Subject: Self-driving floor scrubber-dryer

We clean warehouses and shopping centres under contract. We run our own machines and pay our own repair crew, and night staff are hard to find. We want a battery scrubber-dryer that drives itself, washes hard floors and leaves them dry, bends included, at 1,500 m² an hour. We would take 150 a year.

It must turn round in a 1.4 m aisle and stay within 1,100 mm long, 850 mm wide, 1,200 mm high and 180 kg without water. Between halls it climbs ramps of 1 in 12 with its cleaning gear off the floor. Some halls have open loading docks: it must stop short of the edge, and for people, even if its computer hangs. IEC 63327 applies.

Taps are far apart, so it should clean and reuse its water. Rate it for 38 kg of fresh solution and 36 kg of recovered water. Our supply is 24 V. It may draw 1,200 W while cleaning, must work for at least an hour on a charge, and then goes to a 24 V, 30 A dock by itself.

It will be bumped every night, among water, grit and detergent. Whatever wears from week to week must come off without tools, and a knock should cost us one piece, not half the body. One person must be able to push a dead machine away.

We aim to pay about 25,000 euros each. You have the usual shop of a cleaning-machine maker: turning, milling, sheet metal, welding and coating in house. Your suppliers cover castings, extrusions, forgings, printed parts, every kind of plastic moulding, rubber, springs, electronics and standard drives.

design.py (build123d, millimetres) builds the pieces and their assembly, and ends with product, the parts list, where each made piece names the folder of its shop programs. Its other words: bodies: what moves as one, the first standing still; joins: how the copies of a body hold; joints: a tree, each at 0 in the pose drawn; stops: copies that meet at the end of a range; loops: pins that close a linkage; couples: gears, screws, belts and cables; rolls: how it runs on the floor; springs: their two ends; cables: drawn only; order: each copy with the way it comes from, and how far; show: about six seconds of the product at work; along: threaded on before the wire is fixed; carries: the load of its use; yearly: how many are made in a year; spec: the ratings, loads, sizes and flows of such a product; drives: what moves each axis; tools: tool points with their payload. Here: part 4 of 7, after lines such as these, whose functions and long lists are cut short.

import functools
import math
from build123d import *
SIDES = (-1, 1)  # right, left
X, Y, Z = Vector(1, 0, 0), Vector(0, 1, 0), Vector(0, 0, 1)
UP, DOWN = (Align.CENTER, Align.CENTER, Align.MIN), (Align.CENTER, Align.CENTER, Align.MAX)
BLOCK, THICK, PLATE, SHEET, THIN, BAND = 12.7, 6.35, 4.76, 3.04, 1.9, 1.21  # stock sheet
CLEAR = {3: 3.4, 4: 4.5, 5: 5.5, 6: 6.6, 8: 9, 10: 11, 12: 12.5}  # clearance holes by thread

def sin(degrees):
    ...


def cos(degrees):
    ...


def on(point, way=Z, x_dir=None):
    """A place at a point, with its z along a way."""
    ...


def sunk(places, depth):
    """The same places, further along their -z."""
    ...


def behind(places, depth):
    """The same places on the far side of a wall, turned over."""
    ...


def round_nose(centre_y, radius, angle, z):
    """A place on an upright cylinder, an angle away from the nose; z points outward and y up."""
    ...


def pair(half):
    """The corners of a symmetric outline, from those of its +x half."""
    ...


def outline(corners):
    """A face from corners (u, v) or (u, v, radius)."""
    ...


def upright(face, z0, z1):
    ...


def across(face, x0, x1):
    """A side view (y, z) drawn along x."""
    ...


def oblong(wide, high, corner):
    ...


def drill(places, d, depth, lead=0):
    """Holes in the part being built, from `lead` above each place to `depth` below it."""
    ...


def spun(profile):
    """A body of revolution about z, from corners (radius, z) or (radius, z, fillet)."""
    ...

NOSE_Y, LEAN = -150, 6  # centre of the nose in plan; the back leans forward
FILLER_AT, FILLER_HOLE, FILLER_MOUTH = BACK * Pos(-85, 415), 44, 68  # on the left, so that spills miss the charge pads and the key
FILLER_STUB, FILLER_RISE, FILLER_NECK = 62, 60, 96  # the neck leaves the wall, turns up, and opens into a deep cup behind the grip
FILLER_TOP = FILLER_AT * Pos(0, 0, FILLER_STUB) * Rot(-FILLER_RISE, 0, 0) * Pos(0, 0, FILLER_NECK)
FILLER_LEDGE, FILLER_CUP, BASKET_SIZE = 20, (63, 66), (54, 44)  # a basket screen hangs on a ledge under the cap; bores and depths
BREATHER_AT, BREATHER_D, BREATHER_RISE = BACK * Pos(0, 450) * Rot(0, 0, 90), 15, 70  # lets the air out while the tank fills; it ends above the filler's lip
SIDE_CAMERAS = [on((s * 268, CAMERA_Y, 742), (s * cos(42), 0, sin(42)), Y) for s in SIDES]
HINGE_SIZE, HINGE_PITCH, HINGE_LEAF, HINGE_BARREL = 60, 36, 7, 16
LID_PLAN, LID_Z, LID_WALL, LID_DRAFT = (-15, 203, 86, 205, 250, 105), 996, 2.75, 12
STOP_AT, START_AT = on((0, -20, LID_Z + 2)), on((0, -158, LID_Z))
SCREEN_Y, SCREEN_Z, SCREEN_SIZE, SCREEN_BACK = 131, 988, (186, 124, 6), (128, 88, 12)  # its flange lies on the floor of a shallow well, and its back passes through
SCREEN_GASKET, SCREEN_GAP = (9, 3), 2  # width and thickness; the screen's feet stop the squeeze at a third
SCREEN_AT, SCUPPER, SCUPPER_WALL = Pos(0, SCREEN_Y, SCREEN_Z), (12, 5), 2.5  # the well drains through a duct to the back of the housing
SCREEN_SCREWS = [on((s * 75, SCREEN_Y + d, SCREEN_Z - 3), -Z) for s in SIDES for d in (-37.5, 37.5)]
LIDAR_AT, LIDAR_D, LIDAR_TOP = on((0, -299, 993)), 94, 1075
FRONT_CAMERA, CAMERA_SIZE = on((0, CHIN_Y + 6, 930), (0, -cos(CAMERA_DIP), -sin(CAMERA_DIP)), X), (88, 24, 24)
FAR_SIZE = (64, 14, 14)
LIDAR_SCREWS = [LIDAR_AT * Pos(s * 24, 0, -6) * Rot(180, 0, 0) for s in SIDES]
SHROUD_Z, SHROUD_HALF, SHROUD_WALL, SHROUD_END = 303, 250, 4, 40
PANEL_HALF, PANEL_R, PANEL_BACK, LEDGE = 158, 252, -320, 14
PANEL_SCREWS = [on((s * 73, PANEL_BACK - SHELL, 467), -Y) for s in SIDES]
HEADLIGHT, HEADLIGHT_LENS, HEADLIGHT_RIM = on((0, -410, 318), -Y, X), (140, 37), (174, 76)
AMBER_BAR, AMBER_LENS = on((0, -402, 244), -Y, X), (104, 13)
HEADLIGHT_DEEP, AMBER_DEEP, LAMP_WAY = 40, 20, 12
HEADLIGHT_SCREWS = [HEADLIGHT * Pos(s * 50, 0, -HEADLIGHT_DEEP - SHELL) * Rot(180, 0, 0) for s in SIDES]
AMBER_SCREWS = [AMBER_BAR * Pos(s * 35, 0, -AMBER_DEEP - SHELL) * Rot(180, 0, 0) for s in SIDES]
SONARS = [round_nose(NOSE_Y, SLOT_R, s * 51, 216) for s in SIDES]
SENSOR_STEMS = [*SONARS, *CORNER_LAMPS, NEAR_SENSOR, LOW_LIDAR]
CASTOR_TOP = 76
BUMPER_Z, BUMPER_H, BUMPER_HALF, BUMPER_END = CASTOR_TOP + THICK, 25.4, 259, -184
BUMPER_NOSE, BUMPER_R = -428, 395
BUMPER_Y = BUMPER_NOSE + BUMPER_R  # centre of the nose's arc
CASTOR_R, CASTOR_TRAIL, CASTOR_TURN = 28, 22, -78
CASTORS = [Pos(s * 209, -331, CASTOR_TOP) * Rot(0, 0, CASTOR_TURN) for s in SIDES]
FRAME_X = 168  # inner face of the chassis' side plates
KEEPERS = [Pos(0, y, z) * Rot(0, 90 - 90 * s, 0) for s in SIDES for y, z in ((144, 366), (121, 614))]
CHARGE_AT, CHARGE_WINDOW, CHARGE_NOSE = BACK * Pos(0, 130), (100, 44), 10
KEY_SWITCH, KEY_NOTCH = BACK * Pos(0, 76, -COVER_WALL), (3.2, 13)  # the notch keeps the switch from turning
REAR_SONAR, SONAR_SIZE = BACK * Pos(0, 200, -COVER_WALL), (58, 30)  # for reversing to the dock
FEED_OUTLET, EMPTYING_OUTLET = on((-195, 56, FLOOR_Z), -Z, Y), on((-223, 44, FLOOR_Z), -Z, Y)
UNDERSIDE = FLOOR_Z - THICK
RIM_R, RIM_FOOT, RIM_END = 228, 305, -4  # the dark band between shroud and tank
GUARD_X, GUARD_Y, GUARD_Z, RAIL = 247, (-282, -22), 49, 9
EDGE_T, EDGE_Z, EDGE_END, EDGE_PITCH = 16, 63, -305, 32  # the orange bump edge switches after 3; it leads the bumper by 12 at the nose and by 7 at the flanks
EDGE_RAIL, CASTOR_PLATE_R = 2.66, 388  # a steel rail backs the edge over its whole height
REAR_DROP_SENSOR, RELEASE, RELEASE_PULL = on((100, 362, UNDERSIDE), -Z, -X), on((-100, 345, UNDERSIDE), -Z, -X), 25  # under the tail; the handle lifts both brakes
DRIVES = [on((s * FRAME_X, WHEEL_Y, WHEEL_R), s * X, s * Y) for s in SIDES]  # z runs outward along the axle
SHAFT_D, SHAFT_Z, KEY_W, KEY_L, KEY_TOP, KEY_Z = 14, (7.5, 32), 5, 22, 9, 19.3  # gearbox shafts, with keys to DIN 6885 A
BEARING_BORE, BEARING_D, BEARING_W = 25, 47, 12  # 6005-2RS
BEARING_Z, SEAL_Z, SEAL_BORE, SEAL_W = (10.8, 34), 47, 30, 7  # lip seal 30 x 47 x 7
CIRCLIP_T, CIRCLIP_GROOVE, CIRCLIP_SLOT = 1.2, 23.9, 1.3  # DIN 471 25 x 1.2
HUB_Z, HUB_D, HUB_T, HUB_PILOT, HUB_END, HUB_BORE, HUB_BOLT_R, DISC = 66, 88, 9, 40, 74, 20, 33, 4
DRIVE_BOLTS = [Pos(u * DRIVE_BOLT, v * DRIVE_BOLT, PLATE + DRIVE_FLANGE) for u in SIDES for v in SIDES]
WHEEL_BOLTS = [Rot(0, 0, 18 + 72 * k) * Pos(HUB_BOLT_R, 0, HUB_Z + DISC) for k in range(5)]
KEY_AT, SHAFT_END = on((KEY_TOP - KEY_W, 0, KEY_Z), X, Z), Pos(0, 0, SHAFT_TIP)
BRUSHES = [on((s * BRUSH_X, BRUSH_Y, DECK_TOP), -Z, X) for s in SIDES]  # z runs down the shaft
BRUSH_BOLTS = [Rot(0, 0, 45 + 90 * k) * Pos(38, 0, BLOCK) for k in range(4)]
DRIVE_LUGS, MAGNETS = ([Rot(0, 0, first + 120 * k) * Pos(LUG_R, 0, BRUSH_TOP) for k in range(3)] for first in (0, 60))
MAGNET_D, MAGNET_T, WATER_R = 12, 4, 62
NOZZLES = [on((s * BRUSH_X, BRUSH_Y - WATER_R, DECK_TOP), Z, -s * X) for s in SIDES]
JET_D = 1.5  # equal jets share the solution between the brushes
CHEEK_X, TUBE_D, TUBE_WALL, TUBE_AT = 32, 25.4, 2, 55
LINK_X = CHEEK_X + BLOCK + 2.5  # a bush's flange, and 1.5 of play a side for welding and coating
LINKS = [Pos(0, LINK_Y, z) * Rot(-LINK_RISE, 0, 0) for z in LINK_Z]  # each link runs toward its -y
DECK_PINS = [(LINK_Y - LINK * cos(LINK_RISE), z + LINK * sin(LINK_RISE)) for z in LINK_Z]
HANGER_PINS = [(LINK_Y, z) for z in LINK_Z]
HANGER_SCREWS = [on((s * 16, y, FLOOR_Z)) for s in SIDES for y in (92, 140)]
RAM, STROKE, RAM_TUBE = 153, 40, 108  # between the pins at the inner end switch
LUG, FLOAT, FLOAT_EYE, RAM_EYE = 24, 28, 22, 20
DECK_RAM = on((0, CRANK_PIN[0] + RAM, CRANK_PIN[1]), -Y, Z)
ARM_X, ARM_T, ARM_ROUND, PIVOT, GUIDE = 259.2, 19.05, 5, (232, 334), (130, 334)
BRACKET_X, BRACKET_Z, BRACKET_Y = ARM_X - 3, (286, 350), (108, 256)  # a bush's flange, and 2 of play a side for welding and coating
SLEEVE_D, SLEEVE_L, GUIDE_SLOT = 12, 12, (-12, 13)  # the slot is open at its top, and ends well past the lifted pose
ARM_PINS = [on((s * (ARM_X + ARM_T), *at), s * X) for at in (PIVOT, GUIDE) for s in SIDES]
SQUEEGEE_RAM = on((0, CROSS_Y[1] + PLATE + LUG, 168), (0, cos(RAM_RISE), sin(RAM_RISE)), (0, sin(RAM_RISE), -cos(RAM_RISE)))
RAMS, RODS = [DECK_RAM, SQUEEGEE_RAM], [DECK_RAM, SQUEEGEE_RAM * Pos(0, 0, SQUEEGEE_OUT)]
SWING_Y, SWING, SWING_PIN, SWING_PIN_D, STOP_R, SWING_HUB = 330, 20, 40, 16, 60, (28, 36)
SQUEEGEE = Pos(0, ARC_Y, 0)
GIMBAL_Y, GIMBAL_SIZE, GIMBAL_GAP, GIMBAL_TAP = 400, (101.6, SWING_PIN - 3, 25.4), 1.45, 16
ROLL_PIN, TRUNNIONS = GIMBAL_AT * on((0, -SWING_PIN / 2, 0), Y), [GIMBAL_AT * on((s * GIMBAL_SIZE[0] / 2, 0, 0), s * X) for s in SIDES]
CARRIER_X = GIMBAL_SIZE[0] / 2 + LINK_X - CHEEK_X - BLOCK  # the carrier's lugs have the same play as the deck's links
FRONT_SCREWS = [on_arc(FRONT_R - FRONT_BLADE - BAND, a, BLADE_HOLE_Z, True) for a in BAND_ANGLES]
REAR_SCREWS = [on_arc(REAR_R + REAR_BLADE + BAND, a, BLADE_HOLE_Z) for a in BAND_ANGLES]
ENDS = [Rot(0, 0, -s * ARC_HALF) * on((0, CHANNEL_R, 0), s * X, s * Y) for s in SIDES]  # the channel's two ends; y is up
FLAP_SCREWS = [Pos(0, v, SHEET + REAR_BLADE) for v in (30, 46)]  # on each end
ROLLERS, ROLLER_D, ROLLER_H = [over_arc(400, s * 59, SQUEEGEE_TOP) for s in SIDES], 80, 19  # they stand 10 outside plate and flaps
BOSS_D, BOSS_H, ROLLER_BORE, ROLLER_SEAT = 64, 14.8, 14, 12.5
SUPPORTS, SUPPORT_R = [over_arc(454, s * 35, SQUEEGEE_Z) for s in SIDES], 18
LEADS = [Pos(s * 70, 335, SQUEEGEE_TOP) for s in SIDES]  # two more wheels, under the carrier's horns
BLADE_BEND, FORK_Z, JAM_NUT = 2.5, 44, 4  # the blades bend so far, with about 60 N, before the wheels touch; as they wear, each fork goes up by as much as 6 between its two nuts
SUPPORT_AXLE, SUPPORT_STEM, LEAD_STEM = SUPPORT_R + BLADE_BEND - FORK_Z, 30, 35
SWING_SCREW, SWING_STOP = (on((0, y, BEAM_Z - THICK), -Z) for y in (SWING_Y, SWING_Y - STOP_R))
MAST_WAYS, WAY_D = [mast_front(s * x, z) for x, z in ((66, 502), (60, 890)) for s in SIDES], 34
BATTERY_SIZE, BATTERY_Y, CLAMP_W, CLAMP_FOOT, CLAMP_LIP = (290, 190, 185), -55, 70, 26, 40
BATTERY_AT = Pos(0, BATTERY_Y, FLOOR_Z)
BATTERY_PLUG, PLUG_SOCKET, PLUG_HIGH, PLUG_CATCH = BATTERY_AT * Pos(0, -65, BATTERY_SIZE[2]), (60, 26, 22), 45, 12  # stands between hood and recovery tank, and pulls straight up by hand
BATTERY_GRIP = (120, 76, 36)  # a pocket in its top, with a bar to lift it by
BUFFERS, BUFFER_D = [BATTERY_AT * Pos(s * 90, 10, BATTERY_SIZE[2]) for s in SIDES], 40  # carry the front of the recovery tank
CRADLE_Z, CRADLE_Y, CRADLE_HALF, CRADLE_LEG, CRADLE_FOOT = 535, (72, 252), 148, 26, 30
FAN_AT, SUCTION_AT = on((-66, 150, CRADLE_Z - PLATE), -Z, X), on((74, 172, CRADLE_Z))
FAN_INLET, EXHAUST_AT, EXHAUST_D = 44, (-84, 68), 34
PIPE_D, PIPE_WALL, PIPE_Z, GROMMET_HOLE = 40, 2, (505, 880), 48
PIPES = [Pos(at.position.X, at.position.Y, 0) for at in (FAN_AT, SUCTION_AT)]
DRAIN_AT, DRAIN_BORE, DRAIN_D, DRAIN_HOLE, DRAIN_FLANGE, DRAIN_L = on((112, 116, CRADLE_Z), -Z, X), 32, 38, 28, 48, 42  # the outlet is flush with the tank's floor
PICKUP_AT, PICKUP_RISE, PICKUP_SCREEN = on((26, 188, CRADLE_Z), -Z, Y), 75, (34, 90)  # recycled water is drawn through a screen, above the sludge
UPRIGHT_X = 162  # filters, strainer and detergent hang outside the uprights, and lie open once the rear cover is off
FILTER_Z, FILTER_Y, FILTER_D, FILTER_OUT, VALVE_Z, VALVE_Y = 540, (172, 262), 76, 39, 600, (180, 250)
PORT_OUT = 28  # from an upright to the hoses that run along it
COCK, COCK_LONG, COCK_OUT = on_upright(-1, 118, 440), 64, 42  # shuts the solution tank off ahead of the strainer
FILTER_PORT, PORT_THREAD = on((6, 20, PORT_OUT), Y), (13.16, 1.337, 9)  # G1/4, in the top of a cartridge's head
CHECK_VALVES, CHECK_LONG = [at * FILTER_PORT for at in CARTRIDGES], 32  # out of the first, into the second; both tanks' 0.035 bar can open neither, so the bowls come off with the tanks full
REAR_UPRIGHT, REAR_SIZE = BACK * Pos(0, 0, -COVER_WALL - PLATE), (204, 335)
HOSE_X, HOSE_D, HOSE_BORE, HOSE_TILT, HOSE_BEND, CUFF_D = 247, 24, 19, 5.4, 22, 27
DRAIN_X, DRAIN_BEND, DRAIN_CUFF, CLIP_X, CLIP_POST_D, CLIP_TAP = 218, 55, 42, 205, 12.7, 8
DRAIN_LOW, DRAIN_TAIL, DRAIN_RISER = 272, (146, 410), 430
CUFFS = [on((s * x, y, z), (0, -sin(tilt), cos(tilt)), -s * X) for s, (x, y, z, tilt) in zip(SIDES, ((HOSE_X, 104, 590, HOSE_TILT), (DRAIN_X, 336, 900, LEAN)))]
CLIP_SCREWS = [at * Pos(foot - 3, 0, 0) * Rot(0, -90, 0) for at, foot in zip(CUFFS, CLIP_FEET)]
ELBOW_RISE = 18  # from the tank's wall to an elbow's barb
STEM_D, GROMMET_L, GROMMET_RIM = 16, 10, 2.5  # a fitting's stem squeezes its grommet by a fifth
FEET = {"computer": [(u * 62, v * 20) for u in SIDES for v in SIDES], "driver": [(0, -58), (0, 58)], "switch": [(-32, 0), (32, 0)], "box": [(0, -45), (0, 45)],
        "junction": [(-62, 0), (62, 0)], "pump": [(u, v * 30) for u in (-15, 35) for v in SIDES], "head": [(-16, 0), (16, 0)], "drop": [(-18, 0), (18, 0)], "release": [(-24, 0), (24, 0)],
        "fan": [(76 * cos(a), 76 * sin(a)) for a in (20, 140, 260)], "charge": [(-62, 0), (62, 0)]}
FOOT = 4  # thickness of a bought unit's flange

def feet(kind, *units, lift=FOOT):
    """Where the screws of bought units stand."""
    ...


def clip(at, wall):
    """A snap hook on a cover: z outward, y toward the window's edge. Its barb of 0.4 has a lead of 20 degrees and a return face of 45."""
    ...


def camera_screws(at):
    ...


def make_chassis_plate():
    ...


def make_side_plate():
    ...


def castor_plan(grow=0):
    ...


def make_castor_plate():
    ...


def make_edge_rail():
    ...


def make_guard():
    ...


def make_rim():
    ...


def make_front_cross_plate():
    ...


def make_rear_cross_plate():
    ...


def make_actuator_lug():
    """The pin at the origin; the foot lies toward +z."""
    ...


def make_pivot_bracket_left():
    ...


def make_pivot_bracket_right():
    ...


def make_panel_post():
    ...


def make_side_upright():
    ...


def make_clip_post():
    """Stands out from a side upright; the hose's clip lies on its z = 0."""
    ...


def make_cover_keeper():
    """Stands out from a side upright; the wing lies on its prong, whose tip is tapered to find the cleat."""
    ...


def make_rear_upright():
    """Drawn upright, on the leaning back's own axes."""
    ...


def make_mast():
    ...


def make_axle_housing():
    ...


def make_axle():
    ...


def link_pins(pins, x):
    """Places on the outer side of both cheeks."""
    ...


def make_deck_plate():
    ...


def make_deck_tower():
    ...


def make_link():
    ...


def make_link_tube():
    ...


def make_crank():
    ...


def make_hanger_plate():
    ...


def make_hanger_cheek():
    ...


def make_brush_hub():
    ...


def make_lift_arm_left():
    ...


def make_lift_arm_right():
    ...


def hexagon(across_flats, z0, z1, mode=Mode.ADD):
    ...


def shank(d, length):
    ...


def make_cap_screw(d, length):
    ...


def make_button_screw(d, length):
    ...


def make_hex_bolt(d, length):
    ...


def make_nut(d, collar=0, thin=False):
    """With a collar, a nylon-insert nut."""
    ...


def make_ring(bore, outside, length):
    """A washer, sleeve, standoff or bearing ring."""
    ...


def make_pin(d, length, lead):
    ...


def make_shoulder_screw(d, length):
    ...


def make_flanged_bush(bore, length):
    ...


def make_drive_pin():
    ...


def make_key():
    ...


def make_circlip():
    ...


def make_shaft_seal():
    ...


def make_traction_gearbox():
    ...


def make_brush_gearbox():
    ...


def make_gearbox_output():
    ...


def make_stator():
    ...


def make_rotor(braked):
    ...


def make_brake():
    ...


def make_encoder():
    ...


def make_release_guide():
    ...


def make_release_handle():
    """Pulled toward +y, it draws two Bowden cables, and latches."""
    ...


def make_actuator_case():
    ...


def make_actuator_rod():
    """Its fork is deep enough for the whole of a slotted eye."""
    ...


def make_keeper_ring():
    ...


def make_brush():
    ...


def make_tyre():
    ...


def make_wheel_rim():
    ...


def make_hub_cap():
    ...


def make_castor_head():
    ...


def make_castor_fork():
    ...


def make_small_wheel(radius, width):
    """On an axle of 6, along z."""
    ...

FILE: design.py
def make_wall_roller():
    with BuildPart() as roller:
        add(spun([(ROLLER_BORE / 2, 0), (ROLLER_D / 2, 0, 3), (ROLLER_D / 2, ROLLER_H - 6), (ROLLER_D / 2 - 3, ROLLER_H, 2), (29, ROLLER_H), (28, ROLLER_H - 1.5), (27, ROLLER_H), (11, ROLLER_H), (10, ROLLER_SEAT),
                  (ROLLER_BORE / 2, ROLLER_SEAT)]))
    return roller.part


def make_bump_edge():
    out = EDGE_RAIL + EDGE_T
    with BuildPart() as edge:
        add(upright(castor_plan(out) & outline(pair([(300, -500), (300, EDGE_END)])), EDGE_Z, BUMPER_Z - 0.2))
        chamfer([e for e in edge.edges().filter_by(Plane.XY) if e.center().Y < EDGE_END - 1], 3)
        add(upright(castor_plan(EDGE_RAIL), 0, BUMPER_Z), mode=Mode.SUBTRACT)
        with Locations(*[round_nose(BUMPER_Y, CASTOR_PLATE_R + out, math.degrees((k + 0.5) * EDGE_PITCH / BUMPER_R), EDGE_Z) * Rot(0, 45, 0) for k in range(-8, 8)]):
            Box(2.5, 50, 2.5, mode=Mode.SUBTRACT)
    return edge.part


# ---------------------------------------------------------------- bought sensors, lamps and controls; z points outward
def stem(d=12, length=14):
    """Adds the threaded stem by which a unit is held in a wall."""
    add(spun([*shank(d, length), (0, 0)]))


def make_lidar_base():
    with BuildPart() as base:
        add(spun([(0, 0), (LIDAR_D / 2, 0), (LIDAR_D / 2, 23), (0, 23)]))
        drill([LIDAR_AT.inverse() * at for at in LIDAR_SCREWS], 4, 15)
    return base.part


def make_lidar_window():
    with BuildPart() as window:
        add(spun([(0, 23), (LIDAR_D / 2 - 0.5, 23), (LIDAR_D / 2 - 0.5, 68), (0, 68)]))
    return window.part


def make_lidar_cap():
    top = LIDAR_TOP - LIDAR_AT.position.Z
    with BuildPart() as cap:
        add(spun([(0, 68), (LIDAR_D / 2, 68), (LIDAR_D / 2, top - 1, 2.5), (0, top)]))
        drill([Rot(0, 0, 45 * k) * on((LIDAR_D / 2, 0, 74), X) for k in range(8)], 3, 1)
    return cap.part


def make_low_lidar_base():
    with BuildPart() as base:
        add(spun([(0, 0), (19, 0), (19, 16, 1), (0, 16)]))
        stem()
    return base.part


def make_low_lidar_window():
    with BuildPart() as window:
        add(spun([(0, 16), (17.5, 16), (17, 45, 3), (0, 45)]))
    return window.part


def make_camera():
    with BuildPart() as camera:
        with BuildSketch():
            RectangleRounded(*CAMERA_SIZE[:2], 8)
        extrude(amount=-CAMERA_SIZE[2])
        chamfer(camera.edges().group_by(Axis.Z)[-1], 1.5)
        drill([Pos(x, 0) for x in (-26, 4, 24)], 9, 1.2)
        drill(camera_screws(Pos()), 3, 8)
    return camera.part


def make_sonar():
    with BuildPart() as sonar:
        with BuildSketch():
            SlotOverall(*SONAR_SIZE)
        extrude(amount=5)
        with Locations(*[(s * 14, 0, 5) for s in SIDES]):
            add(spun([(0, 0), (12, 0), (12, 3, 1), (10, 3), (9.5, 1), (0, 1)]))
        with Locations((0, 0, 5)):
            Box(2, 20, 1.5, align=UP)  # the rib between sender and receiver
        stem()
    return sonar.part


def make_near_sensor():
    with BuildPart() as sensor:
        with BuildSketch():
            RectangleRounded(20, 32, 3)
        extrude(amount=8)
        chamfer(sensor.edges().group_by(Axis.Z)[-1], 1)
        stem()
    return sensor.part


def make_drop_sensor():
    """Hangs under a plate; its lenses look toward +y, 25 degrees below the level."""
    window = on((0, 10.5, 15), (0, cos(25), sin(25)), X)
    with BuildPart() as sensor:
        add(flanged_case("drop", 22, 24, 20))
        with Locations(window):
            Box(24, 12, 6, align=UP, mode=Mode.SUBTRACT)
        drill([window * Pos(s * 4, 0) for s in SIDES], 5, 0.8)
    return sensor.part


def make_far_drop_sensor():
    with BuildPart() as sensor:
        add(upright(oblong(*FAR_SIZE[:2], 4), -FAR_SIZE[2], 0))
        chamfer(sensor.edges().group_by(Axis.Z)[-1], 0.8)
        drill([Pos(s * 18, 0) for s in SIDES], 6, 0.8)
    return sensor.part


def make_corner_lamp():
    with BuildPart() as lamp:
        add(spun([(0, 0), (15, 0), (15, 3), (12.5, 4), (11, 10, 7), (0, 11)]))
        stem()
    return lamp.part


def lamp_face(at, size, corner, proud, deep):
    """A lamp's outline, drawn back from a face that follows the front panel's curve."""
    centre = at.inverse() * Pos(0, NOSE_Y, at.position.Z)
    with BuildPart() as lamp:
        with BuildSketch(Plane.XY.offset(-deep)):
            RectangleRounded(*size, corner)
        extrude(amount=deep + 10)
        with Locations(centre):
            Cylinder(PANEL_R + proud, 2 * size[1], mode=Mode.INTERSECT)
    return lamp.part


def make_headlight_body():
    with BuildPart() as body:
        add(lamp_face(HEADLIGHT, HEADLIGHT_RIM, 24, 5, HEADLIGHT_DEEP))
        chamfer(body.faces().sort_by(Axis.Z)[-1].edges(), 3)
        add(lamp_face(HEADLIGHT, (HEADLIGHT_LENS[0] + 10, HEADLIGHT_LENS[1] + 10), 15, 9, 30) - lamp_face(HEADLIGHT, HEADLIGHT_RIM, 24, 3, 40), mode=Mode.SUBTRACT)
        add(make_headlight_lens(), mode=Mode.SUBTRACT)
        drill([HEADLIGHT.inverse() * at for at in HEADLIGHT_SCREWS], 4, 12)
    return body.part


def make_headlight_lens():
    return lamp_face(HEADLIGHT, HEADLIGHT_LENS, 11, 6, 28)


def make_amber_body():
    with BuildPart() as body:
        add(lamp_face(AMBER_BAR, (AMBER_LENS[0] + 4, AMBER_LENS[1] + 4), 8, 0, AMBER_DEEP))
        add(make_amber_lens(), mode=Mode.SUBTRACT)
        drill([AMBER_BAR.inverse() * at for at in AMBER_SCREWS], 4, 11)
    return body.part


def make_amber_lens():
    return lamp_face(AMBER_BAR, AMBER_LENS, 6, 1.5, 10)


def make_stop_button():
    with BuildPart() as button:
        add(spun([(0, -47), (10, -47), (10, -14), (11, -13), (11, 0), (15, 0), (15, 2), (13, 3), (13, 13), (16, 15), (17, 32, 3), (0, 33)]))
    return button.part


def make_start_button():
    with BuildPart() as button:
        add(spun([(0, -30), (8.5, -30), (8.5, -14), (9.5, -13), (9.5, 0), (11, 0), (11, 2), (9, 3), (9, 11), (7, 11), (7, 13, 1), (0, 13)]))
    return button.part


# The key switch at the rear, from its data sheet
KEY_SWITCH_BEZEL = 30  # bezel diameter
KEY_SWITCH_RIM = 9  # bezel height above the panel
KEY_SWITCH_FACE = 19  # diameter of the turning part in the bezel
KEY_SWITCH_TALL = 42  # highest point above the panel
KEY_SWITCH_DRAWN = 45
KEY_SWITCH_PANEL = 2  # panel thickness that the nut is drawn for
KEY_SWITCH_BLOCKS = 1  # contact blocks, side by side
KEY_SWITCH_DEPTH = 45  # depth behind the panel's front, without wires


def make_key_switch_head():
    with BuildPart() as head:
        with Locations((0, 0, KEY_SWITCH_RIM / 2)):
            Cylinder(KEY_SWITCH_BEZEL / 2, KEY_SWITCH_RIM)
        chamfer(head.edges().group_by(Axis.Z)[-1], 1.5)
        with Locations((0, 0, -8)):
            Cylinder(11, 16)  # M22 barrel through the panel
        with Locations((0, 11.5, -0.4 * KEY_SWITCH_PANEL)):
            Box(3, 2.4, 0.8 * KEY_SWITCH_PANEL)  # lug that sits in the hole's notch
        with Locations((0, 0, KEY_SWITCH_RIM / 2 + 1)):
            Cylinder(KEY_SWITCH_FACE / 2 + 0.15, KEY_SWITCH_RIM - 2, mode=Mode.SUBTRACT)  # pocket for the turning part
        with Locations((0, 0, -9)):
            Cylinder(8, 14, mode=Mode.SUBTRACT)
    return head.part


def make_key_switch_nut():
    with BuildPart() as nut:
        with Locations((0, 0, -KEY_SWITCH_PANEL - 2.5)):
            Cylinder(14.3, 5)
            Cylinder(11, 5, mode=Mode.SUBTRACT)
            with PolarLocations(14.6, 12):
                Cylinder(1.2, 5, mode=Mode.SUBTRACT)  # grips for the ring spanner
    return nut.part


def make_key_switch_lock():
    with BuildPart() as lock:
        with Locations((0, 0, KEY_SWITCH_RIM / 2 + 1.75)):
            Cylinder(KEY_SWITCH_FACE / 2, KEY_SWITCH_RIM - 0.5)
        chamfer(lock.edges().group_by(Axis.Z)[-1], 0.6)
        with Locations((0, 0, (KEY_SWITCH_RIM + KEY_SWITCH_TALL) / 2 - 6)):
            Box(2, 8, KEY_SWITCH_TALL - KEY_SWITCH_RIM - 12)  # the key's blade
        with BuildSketch(Plane.YZ):
            with Locations((0, KEY_SWITCH_TALL - 10)):
                RectangleRounded(24, 20, 7)
            with Locations((0, KEY_SWITCH_TALL - 5)):
                Circle(2.5, mode=Mode.SUBTRACT)  # for a key ring
        extrude(amount=1, both=True)
    return lock.part.rotate(Axis.Z, KEY_SWITCH_DRAWN)


def make_key_switch_contacts():
    deep = KEY_SWITCH_DEPTH - 20
    with BuildPart() as block:
        with Locations((0, 0, -16)):
            Box(30, 34, 8)  # carrier, clamped on the barrel
        with Locations((0, 0, -14)):
            Cylinder(11.05, 4, mode=Mode.SUBTRACT)
        with Locations((0, 0, -20 - deep / 2)):
            with GridLocations(20, 1, KEY_SWITCH_BLOCKS, 1):
                Box(9.8, 40, deep)
        with Locations((0, 0, -KEY_SWITCH_DEPTH)):
            with GridLocations(20, 30, KEY_SWITCH_BLOCKS, 2):
                Cylinder(3.3, 8, mode=Mode.SUBTRACT)
        with Locations((0, 0, -KEY_SWITCH_DEPTH + 3)):
            with GridLocations(20, 30, KEY_SWITCH_BLOCKS, 2):
                Cylinder(2.9, 2)  # terminal screws
                with Locations((0, 0, -1)):
                    Box(5, 0.8, 1.2, mode=Mode.SUBTRACT)
        with Locations((0, 0, -KEY_SWITCH_DEPTH + 8)):
            with GridLocations(20, 40, KEY_SWITCH_BLOCKS, 2):
                Box(5, 8, 4, mode=Mode.SUBTRACT)  # wire entries
    return block.part


def make_panel_nut(d):
    with BuildPart() as nut:
        hexagon(d + 5, 0, 4)
        drill([Pos(0, 0, 4)], d, 4)
    return nut.part


def make_screen():
    top, screws = SCREEN_GAP + SCREEN_SIZE[2], [SCREEN_AT.inverse() * at for at in SCREEN_SCREWS]
    with BuildPart() as screen:
        add(upright(oblong(*SCREEN_SIZE[:2], 7), SCREEN_GAP, top))
        add(upright(oblong(*SCREEN_BACK[:2], 6), SCREEN_GAP - SCREEN_BACK[2], SCREEN_GAP))
        with Locations(*[(at.position.X, at.position.Y) for at in screws]):
            Cylinder(5, SCREEN_GAP, align=UP)
        with Locations((0, 0, top)):
            Box(SCREEN_SIZE[0] - 14, SCREEN_SIZE[1] - 16, 0.4, mode=Mode.SUBTRACT)
        drill(screws, 4, 9.5)
    return screen.part


def make_hinge_leaf(side):
    """Side -1 is the fixed leaf, with the pin and a lug that stops the other leaf at 90 degrees."""
    half, r = HINGE_SIZE / 2, HINGE_BARREL / 2
    spans = [(-half, -10.1), (10.1, half)] if side < 0 else [(-10, 10)]
    with BuildPart() as leaf:
        add(upright(outline(pair([(half, side * (r + 0.3)), (half, side * half, 3)])), 0, HINGE_LEAF))
        for x0, x1 in spans:
            add(across(outline([(0, 0), (side * (r + 1), 0), (side * (r + 1), HINGE_LEAF), (0, HINGE_LEAF)]), x0, x1))
            add(across(Pos(0, r) * Face(Wire.make_circle(r)), x0, x1))
            if side < 0:
                add(across(outline([(-4, r), (r - HINGE_LEAF, r), (r - HINGE_LEAF, 2 * r + 2), (-4, 2 * r + 2, 2)]), x0, x1))
        with Locations((0, 0, r)):
            Cylinder(4 + 0.02 * (side > 0), HINGE_SIZE - 1, rotation=(0, 90, 0), mode=Mode.ADD if side < 0 else Mode.SUBTRACT)
        drill([Pos(s * HINGE_PITCH / 2, side * HINGE_PITCH / 2, HINGE_LEAF) for s in SIDES], 6.4, HINGE_LEAF)
    return leaf.part


# ---------------------------------------------------------------- bought electrics; z points away from what they are screwed to
def flanged_case(kind, wide, high, deep, corner=4):
    """A case on a flange that reaches under the screws of its kind."""
    us, vs = zip(*FEET[kind])
    with BuildPart() as case:
        with BuildSketch():
            with Locations(((min(us) + max(us)) / 2, (min(vs) + max(vs)) / 2)):
                RectangleRounded(max(wide, max(us) - min(us) + 14), max(high, max(vs) - min(vs) + 14), corner)
        extrude(amount=FOOT)
        with BuildSketch():
            RectangleRounded(wide, high, corner)
        extrude(amount=deep)
        chamfer(case.edges().group_by(Axis.Z)[-1], 1)
        drill(feet(kind, Pos()), CLEAR[4], FOOT)
    return case.part


def finned(case, wide, deep):
    with BuildPart() as sink:
        add(case)
        with Locations((0, 0, deep)):
            with GridLocations(8, 0, wide // 8 - 1, 1):
                Box(4, 200, 12, mode=Mode.SUBTRACT)
    return sink.part


def make_computer():
    with BuildPart() as computer:
        add(finned(flanged_case("computer", 108, 76, 52), 108, 52))
        Box(96, 80, 5, align=UP, mode=Mode.SUBTRACT)
    return computer.part


def make_motor_driver():
    return finned(flanged_case("driver", 88, 100, 34), 88, 34)


def make_converter():
    return finned(flanged_case("box", 66, 74, 30), 66, 30)


def make_safety_relay():
    return flanged_case("box", 45, 74, 38)


def make_junction_box():
    return flanged_case("junction", 108, 56, 28)


def make_contactor():
    with BuildPart() as contactor:
        add(flanged_case("switch", 48, 48, 38, 20))
    return contactor.part


def make_fuse_holder():
    return flanged_case("switch", 48, 60, 38)


def make_charge_block():
    with BuildPart() as block:
        add(flanged_case("charge", 104, 52, 12))
        with BuildSketch():
            RectangleRounded(*CHARGE_WINDOW, 6)
        extrude(amount=-CHARGE_NOSE)
    return block.part


def make_charge_pad():
    with BuildPart() as pad:
        with BuildSketch():
            RectangleRounded(34, 30, 4)
        extrude(amount=-1.5)
    return pad.part


def make_battery():
    (wide, long, deep), top = PLUG_SOCKET, BATTERY_SIZE[2]
    with BuildPart() as battery:
        with BuildSketch():
            RectangleRounded(*BATTERY_SIZE[:2], 10)
        extrude(amount=top)
        chamfer(battery.edges().group_by(Axis.Z)[-1], 3)
        add(upright(oblong(*BATTERY_GRIP[:2], 12), top - BATTERY_GRIP[2], top), mode=Mode.SUBTRACT)
        add(across(Pos(0, top - 6) * oblong(22, 12, 5), -BATTERY_GRIP[0] / 2, BATTERY_GRIP[0] / 2))
        with Locations(BATTERY_AT.inverse() * BATTERY_PLUG):  # the socket, undercut for the plug's latches
            add([upright(oblong(wide, long, 3), -deep, 0), upright(oblong(wide + 3, 10, 1), -deep, -PLUG_CATCH)], mode=Mode.SUBTRACT)
    return battery.part


def make_battery_plug():
    wide, long, deep = PLUG_SOCKET
    with BuildPart() as plug:
        add(upright(oblong(wide + 8, long + 4, 5), 0, PLUG_HIGH))
        chamfer(plug.edges().group_by(Axis.Z)[-1], 2)
        add(upright(oblong(wide - 8, long - 0.4, 3), 1 - deep, 0))
        chamfer(plug.edges().group_by(Axis.Z)[0], 1)
        add([clip(on((s * wide / 2, 0, 0), Z, -s * Y), PLUG_CATCH + 0.2) for s in SIDES])
        with Locations(*[(0, s * (long / 2 + 2), z) for s in SIDES for z in (18, 26, 34)]):  # grooves for the fingers
            Box(wide - 16, 3, 4, mode=Mode.SUBTRACT)
    return plug.part

# ---------------------------------------------------------------- bought water and air parts
def make_fan_case():
    inlet, outlet = FAN_INLET / 2, Pos((FAN_AT.inverse() * Pos(*EXHAUST_AT, FAN_AT.position.Z)).position)
    with BuildPart() as fan:
        add(spun([(0, 0), (82, 0), (82, FOOT), (68, FOOT), (68, 68, 6), (46, 72), (44, 150, 8), (0, 150)]))
        with Locations(outlet):
            add(spun([(0, 30), (EXHAUST_D / 2 + 5, 30, 6), (EXHAUST_D / 2 + 5, 68), (EXHAUST_D / 2, 68), (EXHAUST_D / 2, 92), (0, 92)]))
        add(spun([(0, 0), (inlet, 0), (inlet, 34), (64, 34), (64, 64), (5.05, 64), (5.05, 140), (0, 140)]), mode=Mode.SUBTRACT)
        with Locations(outlet):
            add(spun([(0, 34), (EXHAUST_D / 2 + 3, 34), (EXHAUST_D / 2 + 3, 64), (EXHAUST_D / 2 - 2, 64), (EXHAUST_D / 2 - 2, 92), (0, 92)]), mode=Mode.SUBTRACT)
        drill([on(outlet.position + 49 * Z, outlet.position)], 28, 30)  # from the volute into the outlet
        drill(feet("fan", Pos()), CLEAR[4], FOOT)
    return fan.part


def make_fan_impeller():
    with BuildPart() as impeller:
        add(spun([(0, 60), (60, 60), (60, 63.8), (5, 63.8), (5, 139.8), (0, 139.8)]))
        with Locations(*[Rot(0, 0, 45 * k) * Pos(38, 0, 60) * Rot(0, 0, 30) for k in range(8)]):
            Box(38, 1.5, 22, align=DOWN)
    return impeller.part


def make_pump():
    with BuildPart() as pump:
        add(flanged_case("pump", 76, 40, 12))
        with Locations(on((0, 0, 33), X)):
            add(spun([(0, -12), (23, -12), (23, 54, 5), (0, 54)]))
        with Locations((-32, 0, 35)):
            Box(40, 48, 52)
    return pump.part


def make_strainer(length):
    """A head that is screwed to the wall, and a bowl that hangs toward -y."""
    with BuildPart() as housing:
        Box(56, 40, 60, align=UP)
        fillet(housing.edges().filter_by(Axis.Y), 6)
        with Locations(on((0, -20, 31), -Y)):
            add(spun([(0, 0), (28, 0), (28, 14), (25, 16), (24, length, 12), (0, length)]))
        drill(behind(feet("head", Pos(), lift=0), 0), 4, 10)
    return housing.part


def make_bowl_unit(d, length):
    """A round head on a wall lug, and a ribbed bowl or bottle that unscrews by hand toward -y."""
    with BuildPart() as housing:
        Box(48, 40, FILTER_OUT, align=UP)
        with Locations(on((0, 20, FILTER_OUT), -Y, X)):
            add(spun([(0, 0), (FILTER_D / 2, 0, 4), (FILTER_D / 2, 40), (d / 2, 42), (d / 2 - 1, 40 + length, 12), (0, 40 + length)]))
            with Locations(*[Rot(0, 0, 45 * k) * Pos(d / 2 - 1, 0, 44) for k in range(8)]):
                Box(5, 4, length / 3, align=UP)
        drill(behind(feet("head", Pos(), lift=0), 0), 4, 10)
    return housing.part


def make_cartridge_filter():
    with BuildPart() as housing:
        add(make_bowl_unit(70, 125))
        drill([FILTER_PORT], PORT_THREAD[0], PORT_THREAD[2] + 3)
    return housing.part


def make_check_valve():
    with BuildPart() as valve:
        stem(PORT_THREAD[0], PORT_THREAD[2])
        hexagon(19, 0, CHECK_LONG - 14)
        add(spun([(0, 0), (5, 0), (5, CHECK_LONG - 4), (5.2, CHECK_LONG - 4), (4.2, CHECK_LONG), (0, CHECK_LONG)]))
        drill([Pos(0, 0, CHECK_LONG)], 7, CHECK_LONG + PORT_THREAD[2])
    return valve.part


def cock_ball(play=0):
    """The ball, and its spindle along z."""
    return Pos(0, 0, PORT_OUT) * (Solid.make_sphere(9 + play) + Solid.make_cylinder(4 + play, COCK_OUT - PORT_OUT + 1))


def make_cock_body():
    """The water runs along y; two lugs on the face stop the lever open and shut."""
    with BuildPart() as body:
        Box(44, 36, COCK_OUT, align=UP)
        fillet(body.edges().filter_by(Axis.Y), 5)
        with Locations(on((0, 0, PORT_OUT), Y)):
            Cylinder(5, COCK_LONG)
            Cylinder(3.5, COCK_LONG, mode=Mode.SUBTRACT)
        with Locations((9, 13, COCK_OUT), (-13, -9, COCK_OUT)):
            Box(6, 6, 5, align=UP)
        add(cock_ball(0.05), mode=Mode.SUBTRACT)
        drill(behind(feet("head", Pos(), lift=0), 0), 4, 10)
    return body.part


def make_cock_lever():
    """Drawn open, with its lever along the hose."""
    with BuildPart() as lever:
        add(cock_ball())
        drill([on((0, 10, PORT_OUT), Y)], 7, 20)
        add(upright(outline(pair([(6, -6, 5), (6, 46, 5)])), COCK_OUT + 0.5, COCK_OUT + 9))
    return lever.part


def make_valve():
    with BuildPart() as valve:
        Box(56, 28, 44, align=UP)
        fillet(valve.edges().filter_by(Axis.Y), 5)
        with Locations(on((0, 14, 25), Y)):
            add(spun([(0, 0), (16, 0), (16, 36, 3), (0, 36)]))
        drill(behind(feet("head", Pos(), lift=0), 0), 4, 10)
    return valve.part


def make_doser():
    with BuildPart() as doser:
        add(make_bowl_unit(70, 135))
        with Locations(on((0, 20, FILTER_OUT), Y)):
            Cylinder(18, 14, align=UP)  # the pump's head
    return doser.part


def barbed_stem():
    """The profile of a fitting's flange and stem; its barb catches behind the grommet."""
    r = STEM_D / 2
    return [(r - 0.8, -GROMMET_L - 3), (r + 0.4, -GROMMET_L - 0.2), (r, -GROMMET_L - 0.2), (r, GROMMET_RIM), (13, GROMMET_RIM), (13, GROMMET_RIM + 2.5)]


def make_tank_elbow(barb, reach):
    """Pushed into a grommet in the wall at z = 0; the barb points along x."""
    top = ELBOW_RISE + barb / 2 + 2
    with BuildPart() as elbow:
        add(spun([(0, -GROMMET_L - 3), *barbed_stem(), (barb / 2 + 2, GROMMET_RIM + 2.5), (barb / 2 + 2, top, 3), (0, top)]))
        with Locations(on((0, 0, ELBOW_RISE), X)):
            add(spun([(0, 0), (barb / 2, 0), (barb / 2, reach - 4), (barb / 2 + 0.2, reach - 4), (barb / 2 - 0.8, reach), (0, reach)]))
            Cylinder(barb / 2 - 1.5, reach, align=UP, mode=Mode.SUBTRACT)
        drill([Pos(0, 0, top - 3)], min(barb - 2, STEM_D - 3.5), top + GROMMET_L)
    return elbow.part


def make_pickup_coupling():
    """Pushed into a grommet in the floor at z = 0: a riser inside, and a straight quick coupling outside."""
    with BuildPart() as coupling:
        add(spun([(0, -PICKUP_RISE), (6.5, -PICKUP_RISE), (7, 1 - PICKUP_RISE), (7, -GROMMET_L - 3), *barbed_stem(), (9, GROMMET_RIM + 2.5), (9, 30, 1), (5, 30), (5, 44), (0, 44)]))
        drill([Pos(0, 0, 44)], 8, PICKUP_RISE + 44)
    return coupling.part


def make_pickup_screen():
    """Pushed onto the riser, whose top is the origin; its mesh is drawn as open windows"""
    r, high = PICKUP_SCREEN[0] / 2, PICKUP_SCREEN[1]
    with BuildPart() as screen:
        add(spun([(7, -14), (10, -14), (r, -2), (r, high, 4), (0, high), (0, high - 2), (r - 2, high - 2), (r - 2, 2), (5, 2), (5, 0), (7, 0)]))
        with Locations(*[Rot(0, 0, 60 * k) * Pos(r, 0, high / 2) for k in range(6)]):
            Box(8, 11, high - 16, mode=Mode.SUBTRACT)
    return screen.part


def make_drain_spigot():
    """Spin-welded under the floor at z = 0."""
    bore, barb = DRAIN_HOLE / 2, DRAIN_BORE / 2 + 0.3
    with BuildPart() as spigot:
        add(spun([(bore, 0), (DRAIN_FLANGE / 2, 0), (DRAIN_FLANGE / 2, 4), (barb, 6), (barb, DRAIN_L - 3), (barb - 1, DRAIN_L), (bore, DRAIN_L)]))
    return spigot.part


def make_filler_neck():
    """Spin-welded to the wall at z = 0."""
    top, r, mouth, cup = FILLER_AT.inverse() * FILLER_TOP, FILLER_HOLE / 2, FILLER_MOUTH / 2, FILLER_CUP[0] / 2
    floor, throat = FILLER_CUP[1], FILLER_CUP[1] + 10
    with BuildPart() as neck:
        with BuildLine() as way:
            FilletPolyline((0, 0, 0), (0, 0, FILLER_STUB), (top * Pos(0, 0, -throat)).position, radius=30)
        with BuildSketch():
            Circle(r + 3)
            Circle(r, mode=Mode.SUBTRACT)
        sweep(path=way.wire())
        add(make_ring(FILLER_HOLE, FILLER_HOLE + 22, 4))
        with Locations(top):
            add(spun([(r, -throat), (r + 3, -throat), (cup + 3, -floor - 1), (cup + 3, -FILLER_LEDGE - 5), (mouth + 3, -FILLER_LEDGE - 2), (mouth + 3, 0), (mouth, 0), (mouth, -FILLER_LEDGE), (cup, -FILLER_LEDGE), (cup, -floor)]))
    return neck.part


def make_filler_basket():
    """Hangs by its rim at z = 0, and lifts out to be rinsed; its mesh is drawn as open windows"""
    r, deep, rim = BASKET_SIZE[0] / 2, BASKET_SIZE[1], FILLER_MOUTH / 2 - 0.3
    with BuildPart() as basket:
        add(spun([(0, -deep), (r - 3, -deep), (r, 0), (rim, 0), (rim, 2), (r - 1.5, 2), (r - 4.5, 1.5 - deep), (0, 1.5 - deep)]))
        with Locations(*[Rot(0, 0, 45 * k) * Pos(r, 0, -deep / 2) for k in range(8)]):
            Box(14, 14, deep - 10, mode=Mode.SUBTRACT)
        drill([Rot(0, 0, 60 * k) * Pos(r / 2, 0, 2 - deep) for k in range(6)], 11, 3)
    return basket.part


def make_breather():
    """An elbow whose riser points along x, under a hood that keeps dirt out."""
    r = BREATHER_D / 2
    with BuildPart() as breather:
        add(make_tank_elbow(BREATHER_D, BREATHER_RISE))
        with Locations(on((BREATHER_RISE, 0, ELBOW_RISE), X)):
            add(spun([(r + 4, -8), (r + 5.5, -8), (r + 5.5, 8, 4), (0, 8), (0, 6), (r + 4, 6)]))
            with Locations(*[Rot(0, 0, 120 * k) * Pos(r + 2, 0, -6) for k in range(3)]):
                Box(5.5, 1.5, 13, align=UP)
    return breather.part


def make_nozzle(tee):
    with BuildPart() as nozzle:
        stem(10, 12)
        hexagon(14, 0, 18)
        if tee:
            add(spun([(0, 18), (4, 18), (4, 30), (0, 30)]))
        with Locations(on((0, 0, 11), X)):
            Cylinder(4, 20, align=UP)
            Cylinder(2.5, 20, align=UP, mode=Mode.SUBTRACT)
        drill([Pos()], 5, 9, 30 if tee else 14)
        drill([Pos()], JET_D, 12)
    return nozzle.part


def make_grommet(through, hole, wall, length=GROMMET_L):
    """Its bead springs out behind the wall."""
    bore, seat = through / 2, hole / 2
    with BuildPart() as grommet:
        add(spun([(bore, -length), (seat - 1, -length), (seat + 0.7, -wall - 0.3), (seat, -wall - 0.3), (seat, 0), (seat + 3, 0), (seat + 3, GROMMET_RIM), (bore, GROMMET_RIM)]))
    return grommet.part


def make_hose_clamp():
    with BuildPart() as clamp:
        add(make_ring(HOSE_D - 3, HOSE_D - 1.6, 7))
        with Locations((HOSE_D / 2 - 1.2, 0, 0)):
            Box(3, 6, 7, align=(Align.MIN, Align.CENTER, Align.MIN))  # the pinched ear
    return clamp.part


def make_drain_clamp():
    with BuildPart() as clamp:
        add(make_ring(DRAIN_D - 3, DRAIN_D - 1.6, 9))
        with Locations(on((DRAIN_D / 2 + 2, -8, 4.5), Y)):
            Cylinder(4, 18, align=UP)  # the worm
    return clamp.part


def make_buffer():
    with BuildPart() as buffer:
        Cone(BUFFER_D / 2, BUFFER_D / 2 - 2, CRADLE_Z - BUFFERS[0].position.Z, align=UP)
    return buffer.part


def make_float_cage():
    """Sits on the fan's standpipe, whose top is the origin; the ball rises against the seat and shuts off the fan's air."""
    with BuildPart() as cage:
        with BuildSketch(Plane.XY.offset(-2)):
            with Locations((0, -28)):
                SlotCenterToCenter(56, 52, rotation=90)
        extrude(amount=32)
        with BuildSketch(Plane.XY.offset(2)):
            with Locations((0, -28)):
                SlotCenterToCenter(56, 46, rotation=90)
        extrude(amount=25, mode=Mode.SUBTRACT)
        add(spun([(0, -25), (PIPE_D / 2 + 3, -25), (PIPE_D / 2 + 3, 0), (0, 0)]))
        drill([Pos()], PIPE_D + 0.1, 25)
        with Locations((0, -56, 0)):
            add(spun([(0, -80), (26, -80), (26, 0), (23, 0), (23, -77), (0, -77)]))
            with Locations(*[Rot(0, 0, 60 * k) * Pos(24, 0, -42) for k in range(6)]):
                Box(10, 14, 56, mode=Mode.SUBTRACT)
        drill([Pos(0, 0, 3), Pos(0, -56, 3)], 32, 6)
    return cage.part


def make_float_ball():
    with BuildPart() as ball:
        Sphere(21)
    return ball.part


def make_float_switch():
    with BuildPart() as switch:
        add(spun([(0, -62), (7, -62), (7, -30), (4, -28), (4, -GROMMET_L - 3), *barbed_stem(), (0, GROMMET_RIM + 2.5)]))
    return switch.part


def make_filler_cap():
    r = FILLER_MOUTH / 2
    with BuildPart() as cap:
        add(spun([(r - 4, -14), (r - 1, -14), (r + 0.6, -11), (r + 0.6, 0), (r + 7, 0), (r + 6, 12, 3), (0, 12), (0, 8), (r - 4, 8)]))
        drill([Pos(0, 0, 12)], 2, 4)  # vent
    return cap.part


def make_hose_clip(d, foot):
    with BuildPart() as clip_body:
        with BuildSketch(Plane.XY.offset(-9)):
            Circle(d / 2 + 2)
            add(outline([(8, -7), (foot, -7), (foot, 7), (8, 7)]))
            Circle(d / 2, mode=Mode.SUBTRACT)
            add(outline([(0, -4.5), (foot - 3, -4.5), (foot - 3, 4.5), (0, 4.5)]), mode=Mode.SUBTRACT)
            add(outline([(0, -0.44 * d), (-d, -0.44 * d), (-d, 0.44 * d), (0, 0.44 * d)]), mode=Mode.SUBTRACT)
        extrude(amount=18)
        drill([Pos(foot - 3, 0, 0) * Rot(0, -90, 0)], CLEAR[4], 3)
    return clip_body.part


def ribbed_hose(cuff, corners, bore, d, cuff_d, bend, ribs):
    """A hose from a shut cuff, round corners, onto a barb; the first ribs are drawn."""
    start = (cuff * Pos(0, 0, -20)).position
    with BuildPart() as hose:
        with BuildLine() as way:
            FilletPolyline(start, *corners, radius=bend)
        path = way.wire()
        with BuildSketch(Plane(start, z_dir=path % 0)):
            Circle(d / 2 - 1.3)
            Circle(bore / 2, mode=Mode.SUBTRACT)
        sweep(path=path)
        with Locations(*[on(path @ (share := (4 + 7 * k) / path.length), path % share) for k in range(ribs)]):
            add(make_ring(bore + 1, d, 3.5))
        with Locations(cuff):
            add(spun([(bore / 2, -21), (cuff_d / 2, -21), (cuff_d / 2, 24), (cuff_d / 2 - 1.5, 25), (cuff_d / 2 - 1.5, 44, 3), (0, 44), (0, 30), (bore / 2, 30)]))
    return hose.part


def make_emptying_hose():
    barb = (EMPTYING_OUTLET * Pos(16, 0, ELBOW_RISE)).position
    return ribbed_hose(CUFFS[0], [(CUFFS[0] * Pos(0, 0, -205)).position, (barb.X, 106, barb.Z), barb], HOSE_BORE, HOSE_D, CUFF_D, HOSE_BEND, 38)


def make_drain_hose():
    """Its cuff holds a valve, which is opened only over the drain."""
    foot, barb = (CUFFS[1] * Pos(0, 0, -DRAIN_RISER)).position, (DRAIN_AT * Pos(0, 0, 10)).position
    with BuildPart() as hose:
        add(ribbed_hose(CUFFS[1], [foot, (*DRAIN_TAIL, DRAIN_LOW), (barb.X, barb.Y, DRAIN_LOW), barb], DRAIN_BORE, DRAIN_D, DRAIN_CUFF, DRAIN_BEND, 20))
        with Locations(CUFFS[1] * Pos(-DRAIN_CUFF / 2, 0, 30)):
            Box(8, 6, 24)
    return hose.part


# ---------------------------------------------------------------- where the copies go; right side first
def both(x, thickness):
    """A flat piece on each side, with its inner face at x."""
    return [Pos(-x - thickness, 0, 0), Pos(x, 0, 0)]


def each(units, *places):
    """The same places on every unit."""
    return [unit * at for unit in units for at in places]


def placed(piece, places):
    return [at * piece for at in places]


HERE, OVER, TO_Y = Location(), Rot(180, 0, 0), Rot(-90, 0, 0)
BEARINGS = each(DRIVES, *[Pos(0, 0, z) for z in BEARING_Z])
SHAFTS, SHAFT_WASHERS = DRIVES + BRUSHES, each(DRIVES, SHAFT_END) + sunk(BRUSHES, -SHAFT_Z[1])
CASTOR_WHEELS = each(CASTORS, Pos(CASTOR_TRAIL, 0, CASTOR_R - CASTOR_TOP) * TO_Y)
LINK_PINS = [*link_pins(HANGER_PINS, CHEEK_X + BLOCK), *link_pins(DECK_PINS, CHEEK_X + BLOCK)]
LINK_BUSHES = each(LINK_PINS, Pos(0, 0, LINK_X - CHEEK_X - BLOCK) * OVER)
RAM_PINS = [at * Pos(0, -RAM_EYE / 2, z) * TO_Y for ram, rod in zip(RAMS, RODS) for at, z in ((ram, 0), (rod, RAM))]
SLEEVES = sunk(ARM_PINS, ARM_T + SLEEVE_L)
PIVOT_BUSHES = sunk(ARM_PINS[:2], ARM_X + ARM_T - BRACKET_X)
SWING_BUSHES = [at * end for at, play in ((SWING_SCREW, 1.1), (ROLL_PIN, 1.5)) for end in (Pos(0, 0, SWING_PIN - play), Pos(0, 0, play) * OVER)]
TRUNNION_BUSHES = each(TRUNNIONS, Pos(0, 0, CARRIER_X - GIMBAL_SIZE[0] / 2) * OVER)
WHEEL_SEATS = each([SQUEEGEE], *SUPPORTS) + LEADS  # under the plates that carry the forks
FORKS = [Pos(at.position.X, at.position.Y, FORK_Z) * Rot(0, 0, 90) for at in WHEEL_SEATS]
SUPPORT_WHEELS = each(FORKS, Pos(0, 0, SUPPORT_AXLE) * TO_Y)
BOSSES = each([SQUEEGEE], *ROLLERS)
ROLLER_WASHERS = sunk(BOSSES, -BOSS_H - ROLLER_SEAT - 0.3)
FLAP_WASHERS = each(ENDS, *FLAP_SCREWS)
BLADE_SCREWS = FRONT_SCREWS + REAR_SCREWS + sunk(FLAP_WASHERS, -1.6)
CAMERAS = [FRONT_CAMERA, *SIDE_CAMERAS]
CAMERA_SCREWS = [screw for at in CAMERAS for screw in camera_screws(at)]
SENSOR_NUTS = behind(SONARS, SHROUD_WALL + 0.2) + behind(SENSOR_STEMS[2:], SHROUD_WALL) + behind([REAR_SONAR], PLATE)
BUTTON_NUTS = behind([STOP_AT], 2 + LID_WALL + THIN) + behind([START_AT], LID_WALL)
KEY_NUT, MAST_GROMMETS = KEY_SWITCH * Pos(0, 0, KEY_SWITCH_PANEL - PLATE), behind(MAST_WAYS, PLATE)
PIPE_TOPS = sunk(PIPES, -PIPE_Z[1])
SHROUD_INSERT_L, SUMP_INSERT_L = 12, 17
FLOAT_BALL = PIPE_TOPS[0] * Pos(0, -56, -56)

if __name__ == "__main__":
    assembly = Compound(children=[
        HERE * make_chassis_plate(),  # Chassis plate-1
        *placed(make_side_plate(), both(FRAME_X, PLATE)),  # Side plate
        HERE * make_castor_plate(),  # Castor plate-1
        HERE * make_edge_rail(),  # Edge rail-1
        *placed(make_guard(), both(GUARD_X, PLATE)),  # Guard
        *placed(make_rim(), [Pos(0, 0, RIM_FOOT + UNDERSIDE) * Rot(0, 180, 0), HERE]),  # Rim
        HERE * make_front_cross_plate(),  # Front cross plate-1
        HERE * make_rear_cross_plate(),  # Rear cross plate-1
        *placed(make_actuator_lug(), [Pos(DECK_RAM.position), Pos(SQUEEGEE_RAM.position) * Rot(90, 0, 0)]),  # Actuator lug
        HERE * make_pivot_bracket_right(),  # Right pivot bracket-1
        HERE * make_pivot_bracket_left(),  # Left pivot bracket-1
        *placed(make_panel_post(), [Pos(at.position.X, 0, 0) for at in PANEL_SCREWS]),  # Panel post
        *placed(make_side_upright(), both(UPRIGHT_X, PLATE)),  # Side upright
        CLIP_SCREWS[0] * Pos(0, 0, -3) * make_clip_post(),  # Clip post-1
        *placed(make_cover_keeper(), KEEPERS),  # Cover keeper
        REAR_UPRIGHT * make_rear_upright(),  # Rear upright-1
        HERE * make_mast(),  # Mast-1

        *placed(make_traction_gearbox(), DRIVES),  # Traction gearbox
        *placed(make_gearbox_output(), DRIVES),  # Traction output
        *placed(make_stator(), DRIVES),  # Traction stator
        *placed(make_rotor(True), DRIVES),  # Traction rotor
        *placed(make_brake(), DRIVES),  # Traction brake
        *placed(make_encoder(), DRIVES),  # Traction encoder
        RELEASE * make_release_guide(),  # Release guide-1
        RELEASE * make_release_handle(),  # Release handle-1
        *placed(make_key(), each(SHAFTS, KEY_AT)),  # Key
        *placed(make_ring(6.4, 17, 3), SHAFT_WASHERS),  # Shaft washer
        *placed(make_cap_screw(6, 16), sunk(SHAFT_WASHERS, -3)),  # Shaft screw
        *placed(make_axle_housing(), DRIVES),  # Axle housing
        *placed(make_axle(), DRIVES),  # Axle
        *placed(make_ring(BEARING_BORE, 32, BEARING_W), BEARINGS),  # Bearing inner ring
        *placed(make_ring(32.1, BEARING_D, BEARING_W), BEARINGS),  # Bearing outer ring
        *placed(make_shaft_seal(), each(DRIVES, Pos(0, 0, SEAL_Z + SEAL_W) * OVER)),  # Axle seal
        *placed(make_circlip(), each(DRIVES, Pos(0, 0, BEARING_Z[0] - CIRCLIP_T))),  # Circlip
        *placed(make_cap_screw(6, 25), each(DRIVES, *DRIVE_BOLTS)),  # Drive screw
        *placed(make_tyre(), DRIVES),  # Tyre
        *placed(make_wheel_rim(), DRIVES),  # Wheel rim
        *placed(make_hex_bolt(8, 12), each(DRIVES, *WHEEL_BOLTS)),  # Wheel bolt
        *placed(make_hub_cap(), sunk(DRIVES, -HUB_END)),  # Hub cap
        *placed(make_castor_head(), CASTORS),  # Castor head
        *placed(make_castor_fork(), CASTORS),  # Castor fork
        *placed(make_small_wheel(CASTOR_R, 23.6), CASTOR_WHEELS),  # Castor wheel
        *placed(make_nut(10, 3), sunk(CASTORS, -THICK)),  # Castor nut

        HERE * make_deck_plate(),  # Deck plate-1
        *placed(make_deck_tower(), both(CHEEK_X, BLOCK)),  # Deck tower
        *placed(make_link(), each(LINKS, *both(LINK_X, THICK))),  # Link
        *placed(make_link_tube(), each(LINKS, Pos(0, -TUBE_AT))),  # Link tube
        HERE * make_crank(),  # Crank-1
        *placed(make_flanged_bush(10, 7), LINK_BUSHES + TRUNNION_BUSHES),  # Link bush
        *placed(make_shoulder_screw(10, 10), LINK_PINS + TRUNNIONS),  # Link pin
        HERE * make_hanger_plate(),  # Hanger plate-1
        *placed(make_hanger_cheek(), both(CHEEK_X, BLOCK)),  # Hanger cheek
        *placed(make_cap_screw(6, 14), HANGER_SCREWS),  # Hanger screw
        *placed(make_actuator_case(), RAMS),  # Actuator case
        *placed(make_actuator_rod(), RODS),  # Actuator rod
        *placed(make_shoulder_screw(6, RAM_EYE), RAM_PINS),  # Actuator pin
        *placed(make_nut(5, 1.5), behind(RAM_PINS, 0)),  # Actuator nut
        *placed(make_brush_gearbox(), BRUSHES),  # Brush gearbox
        *placed(make_gearbox_output(), BRUSHES),  # Brush output
        *placed(make_stator(), BRUSHES),  # Brush stator
        *placed(make_rotor(False), BRUSHES),  # Brush rotor
        *placed(make_button_screw(6, 25), each(BRUSHES, *BRUSH_BOLTS)),  # Brush motor screw
        *placed(make_brush_hub(), BRUSHES),  # Brush hub
        *placed(make_drive_pin(), each(BRUSHES, *DRIVE_LUGS)),  # Drive pin
        *placed(make_pin(MAGNET_D, MAGNET_T, 0.2), sunk(each(BRUSHES, *MAGNETS), MAGNET_T)),  # Magnet
        *placed(make_brush(), BRUSHES),  # Brush
        *placed(make_keeper_ring(), BRUSHES),  # Keeper ring
        NOZZLES[0] * make_nozzle(True),  # Nozzle tee-1
        NOZZLES[1] * make_nozzle(False),  # Nozzle elbow-1

        HERE * make_lift_arm_right(),  # Right lift arm-1
        HERE * make_lift_arm_left(),  # Left lift arm-1
        *placed(make_flanged_bush(SLEEVE_D, 9), PIVOT_BUSHES),  # Pivot bush
        *placed(make_ring(8.2, SLEEVE_D, SLEEVE_L), SLEEVES),  # Arm sleeve
        *placed(make_ring(8.4, 24, 2), ARM_PINS),  # Arm washer
        *placed(make_button_screw(8, 45), sunk(ARM_PINS, -2)),  # Arm screw
        *placed(make_ring(8.4, 16, 1.6), behind(SLEEVES, 0)),  # Sleeve washer
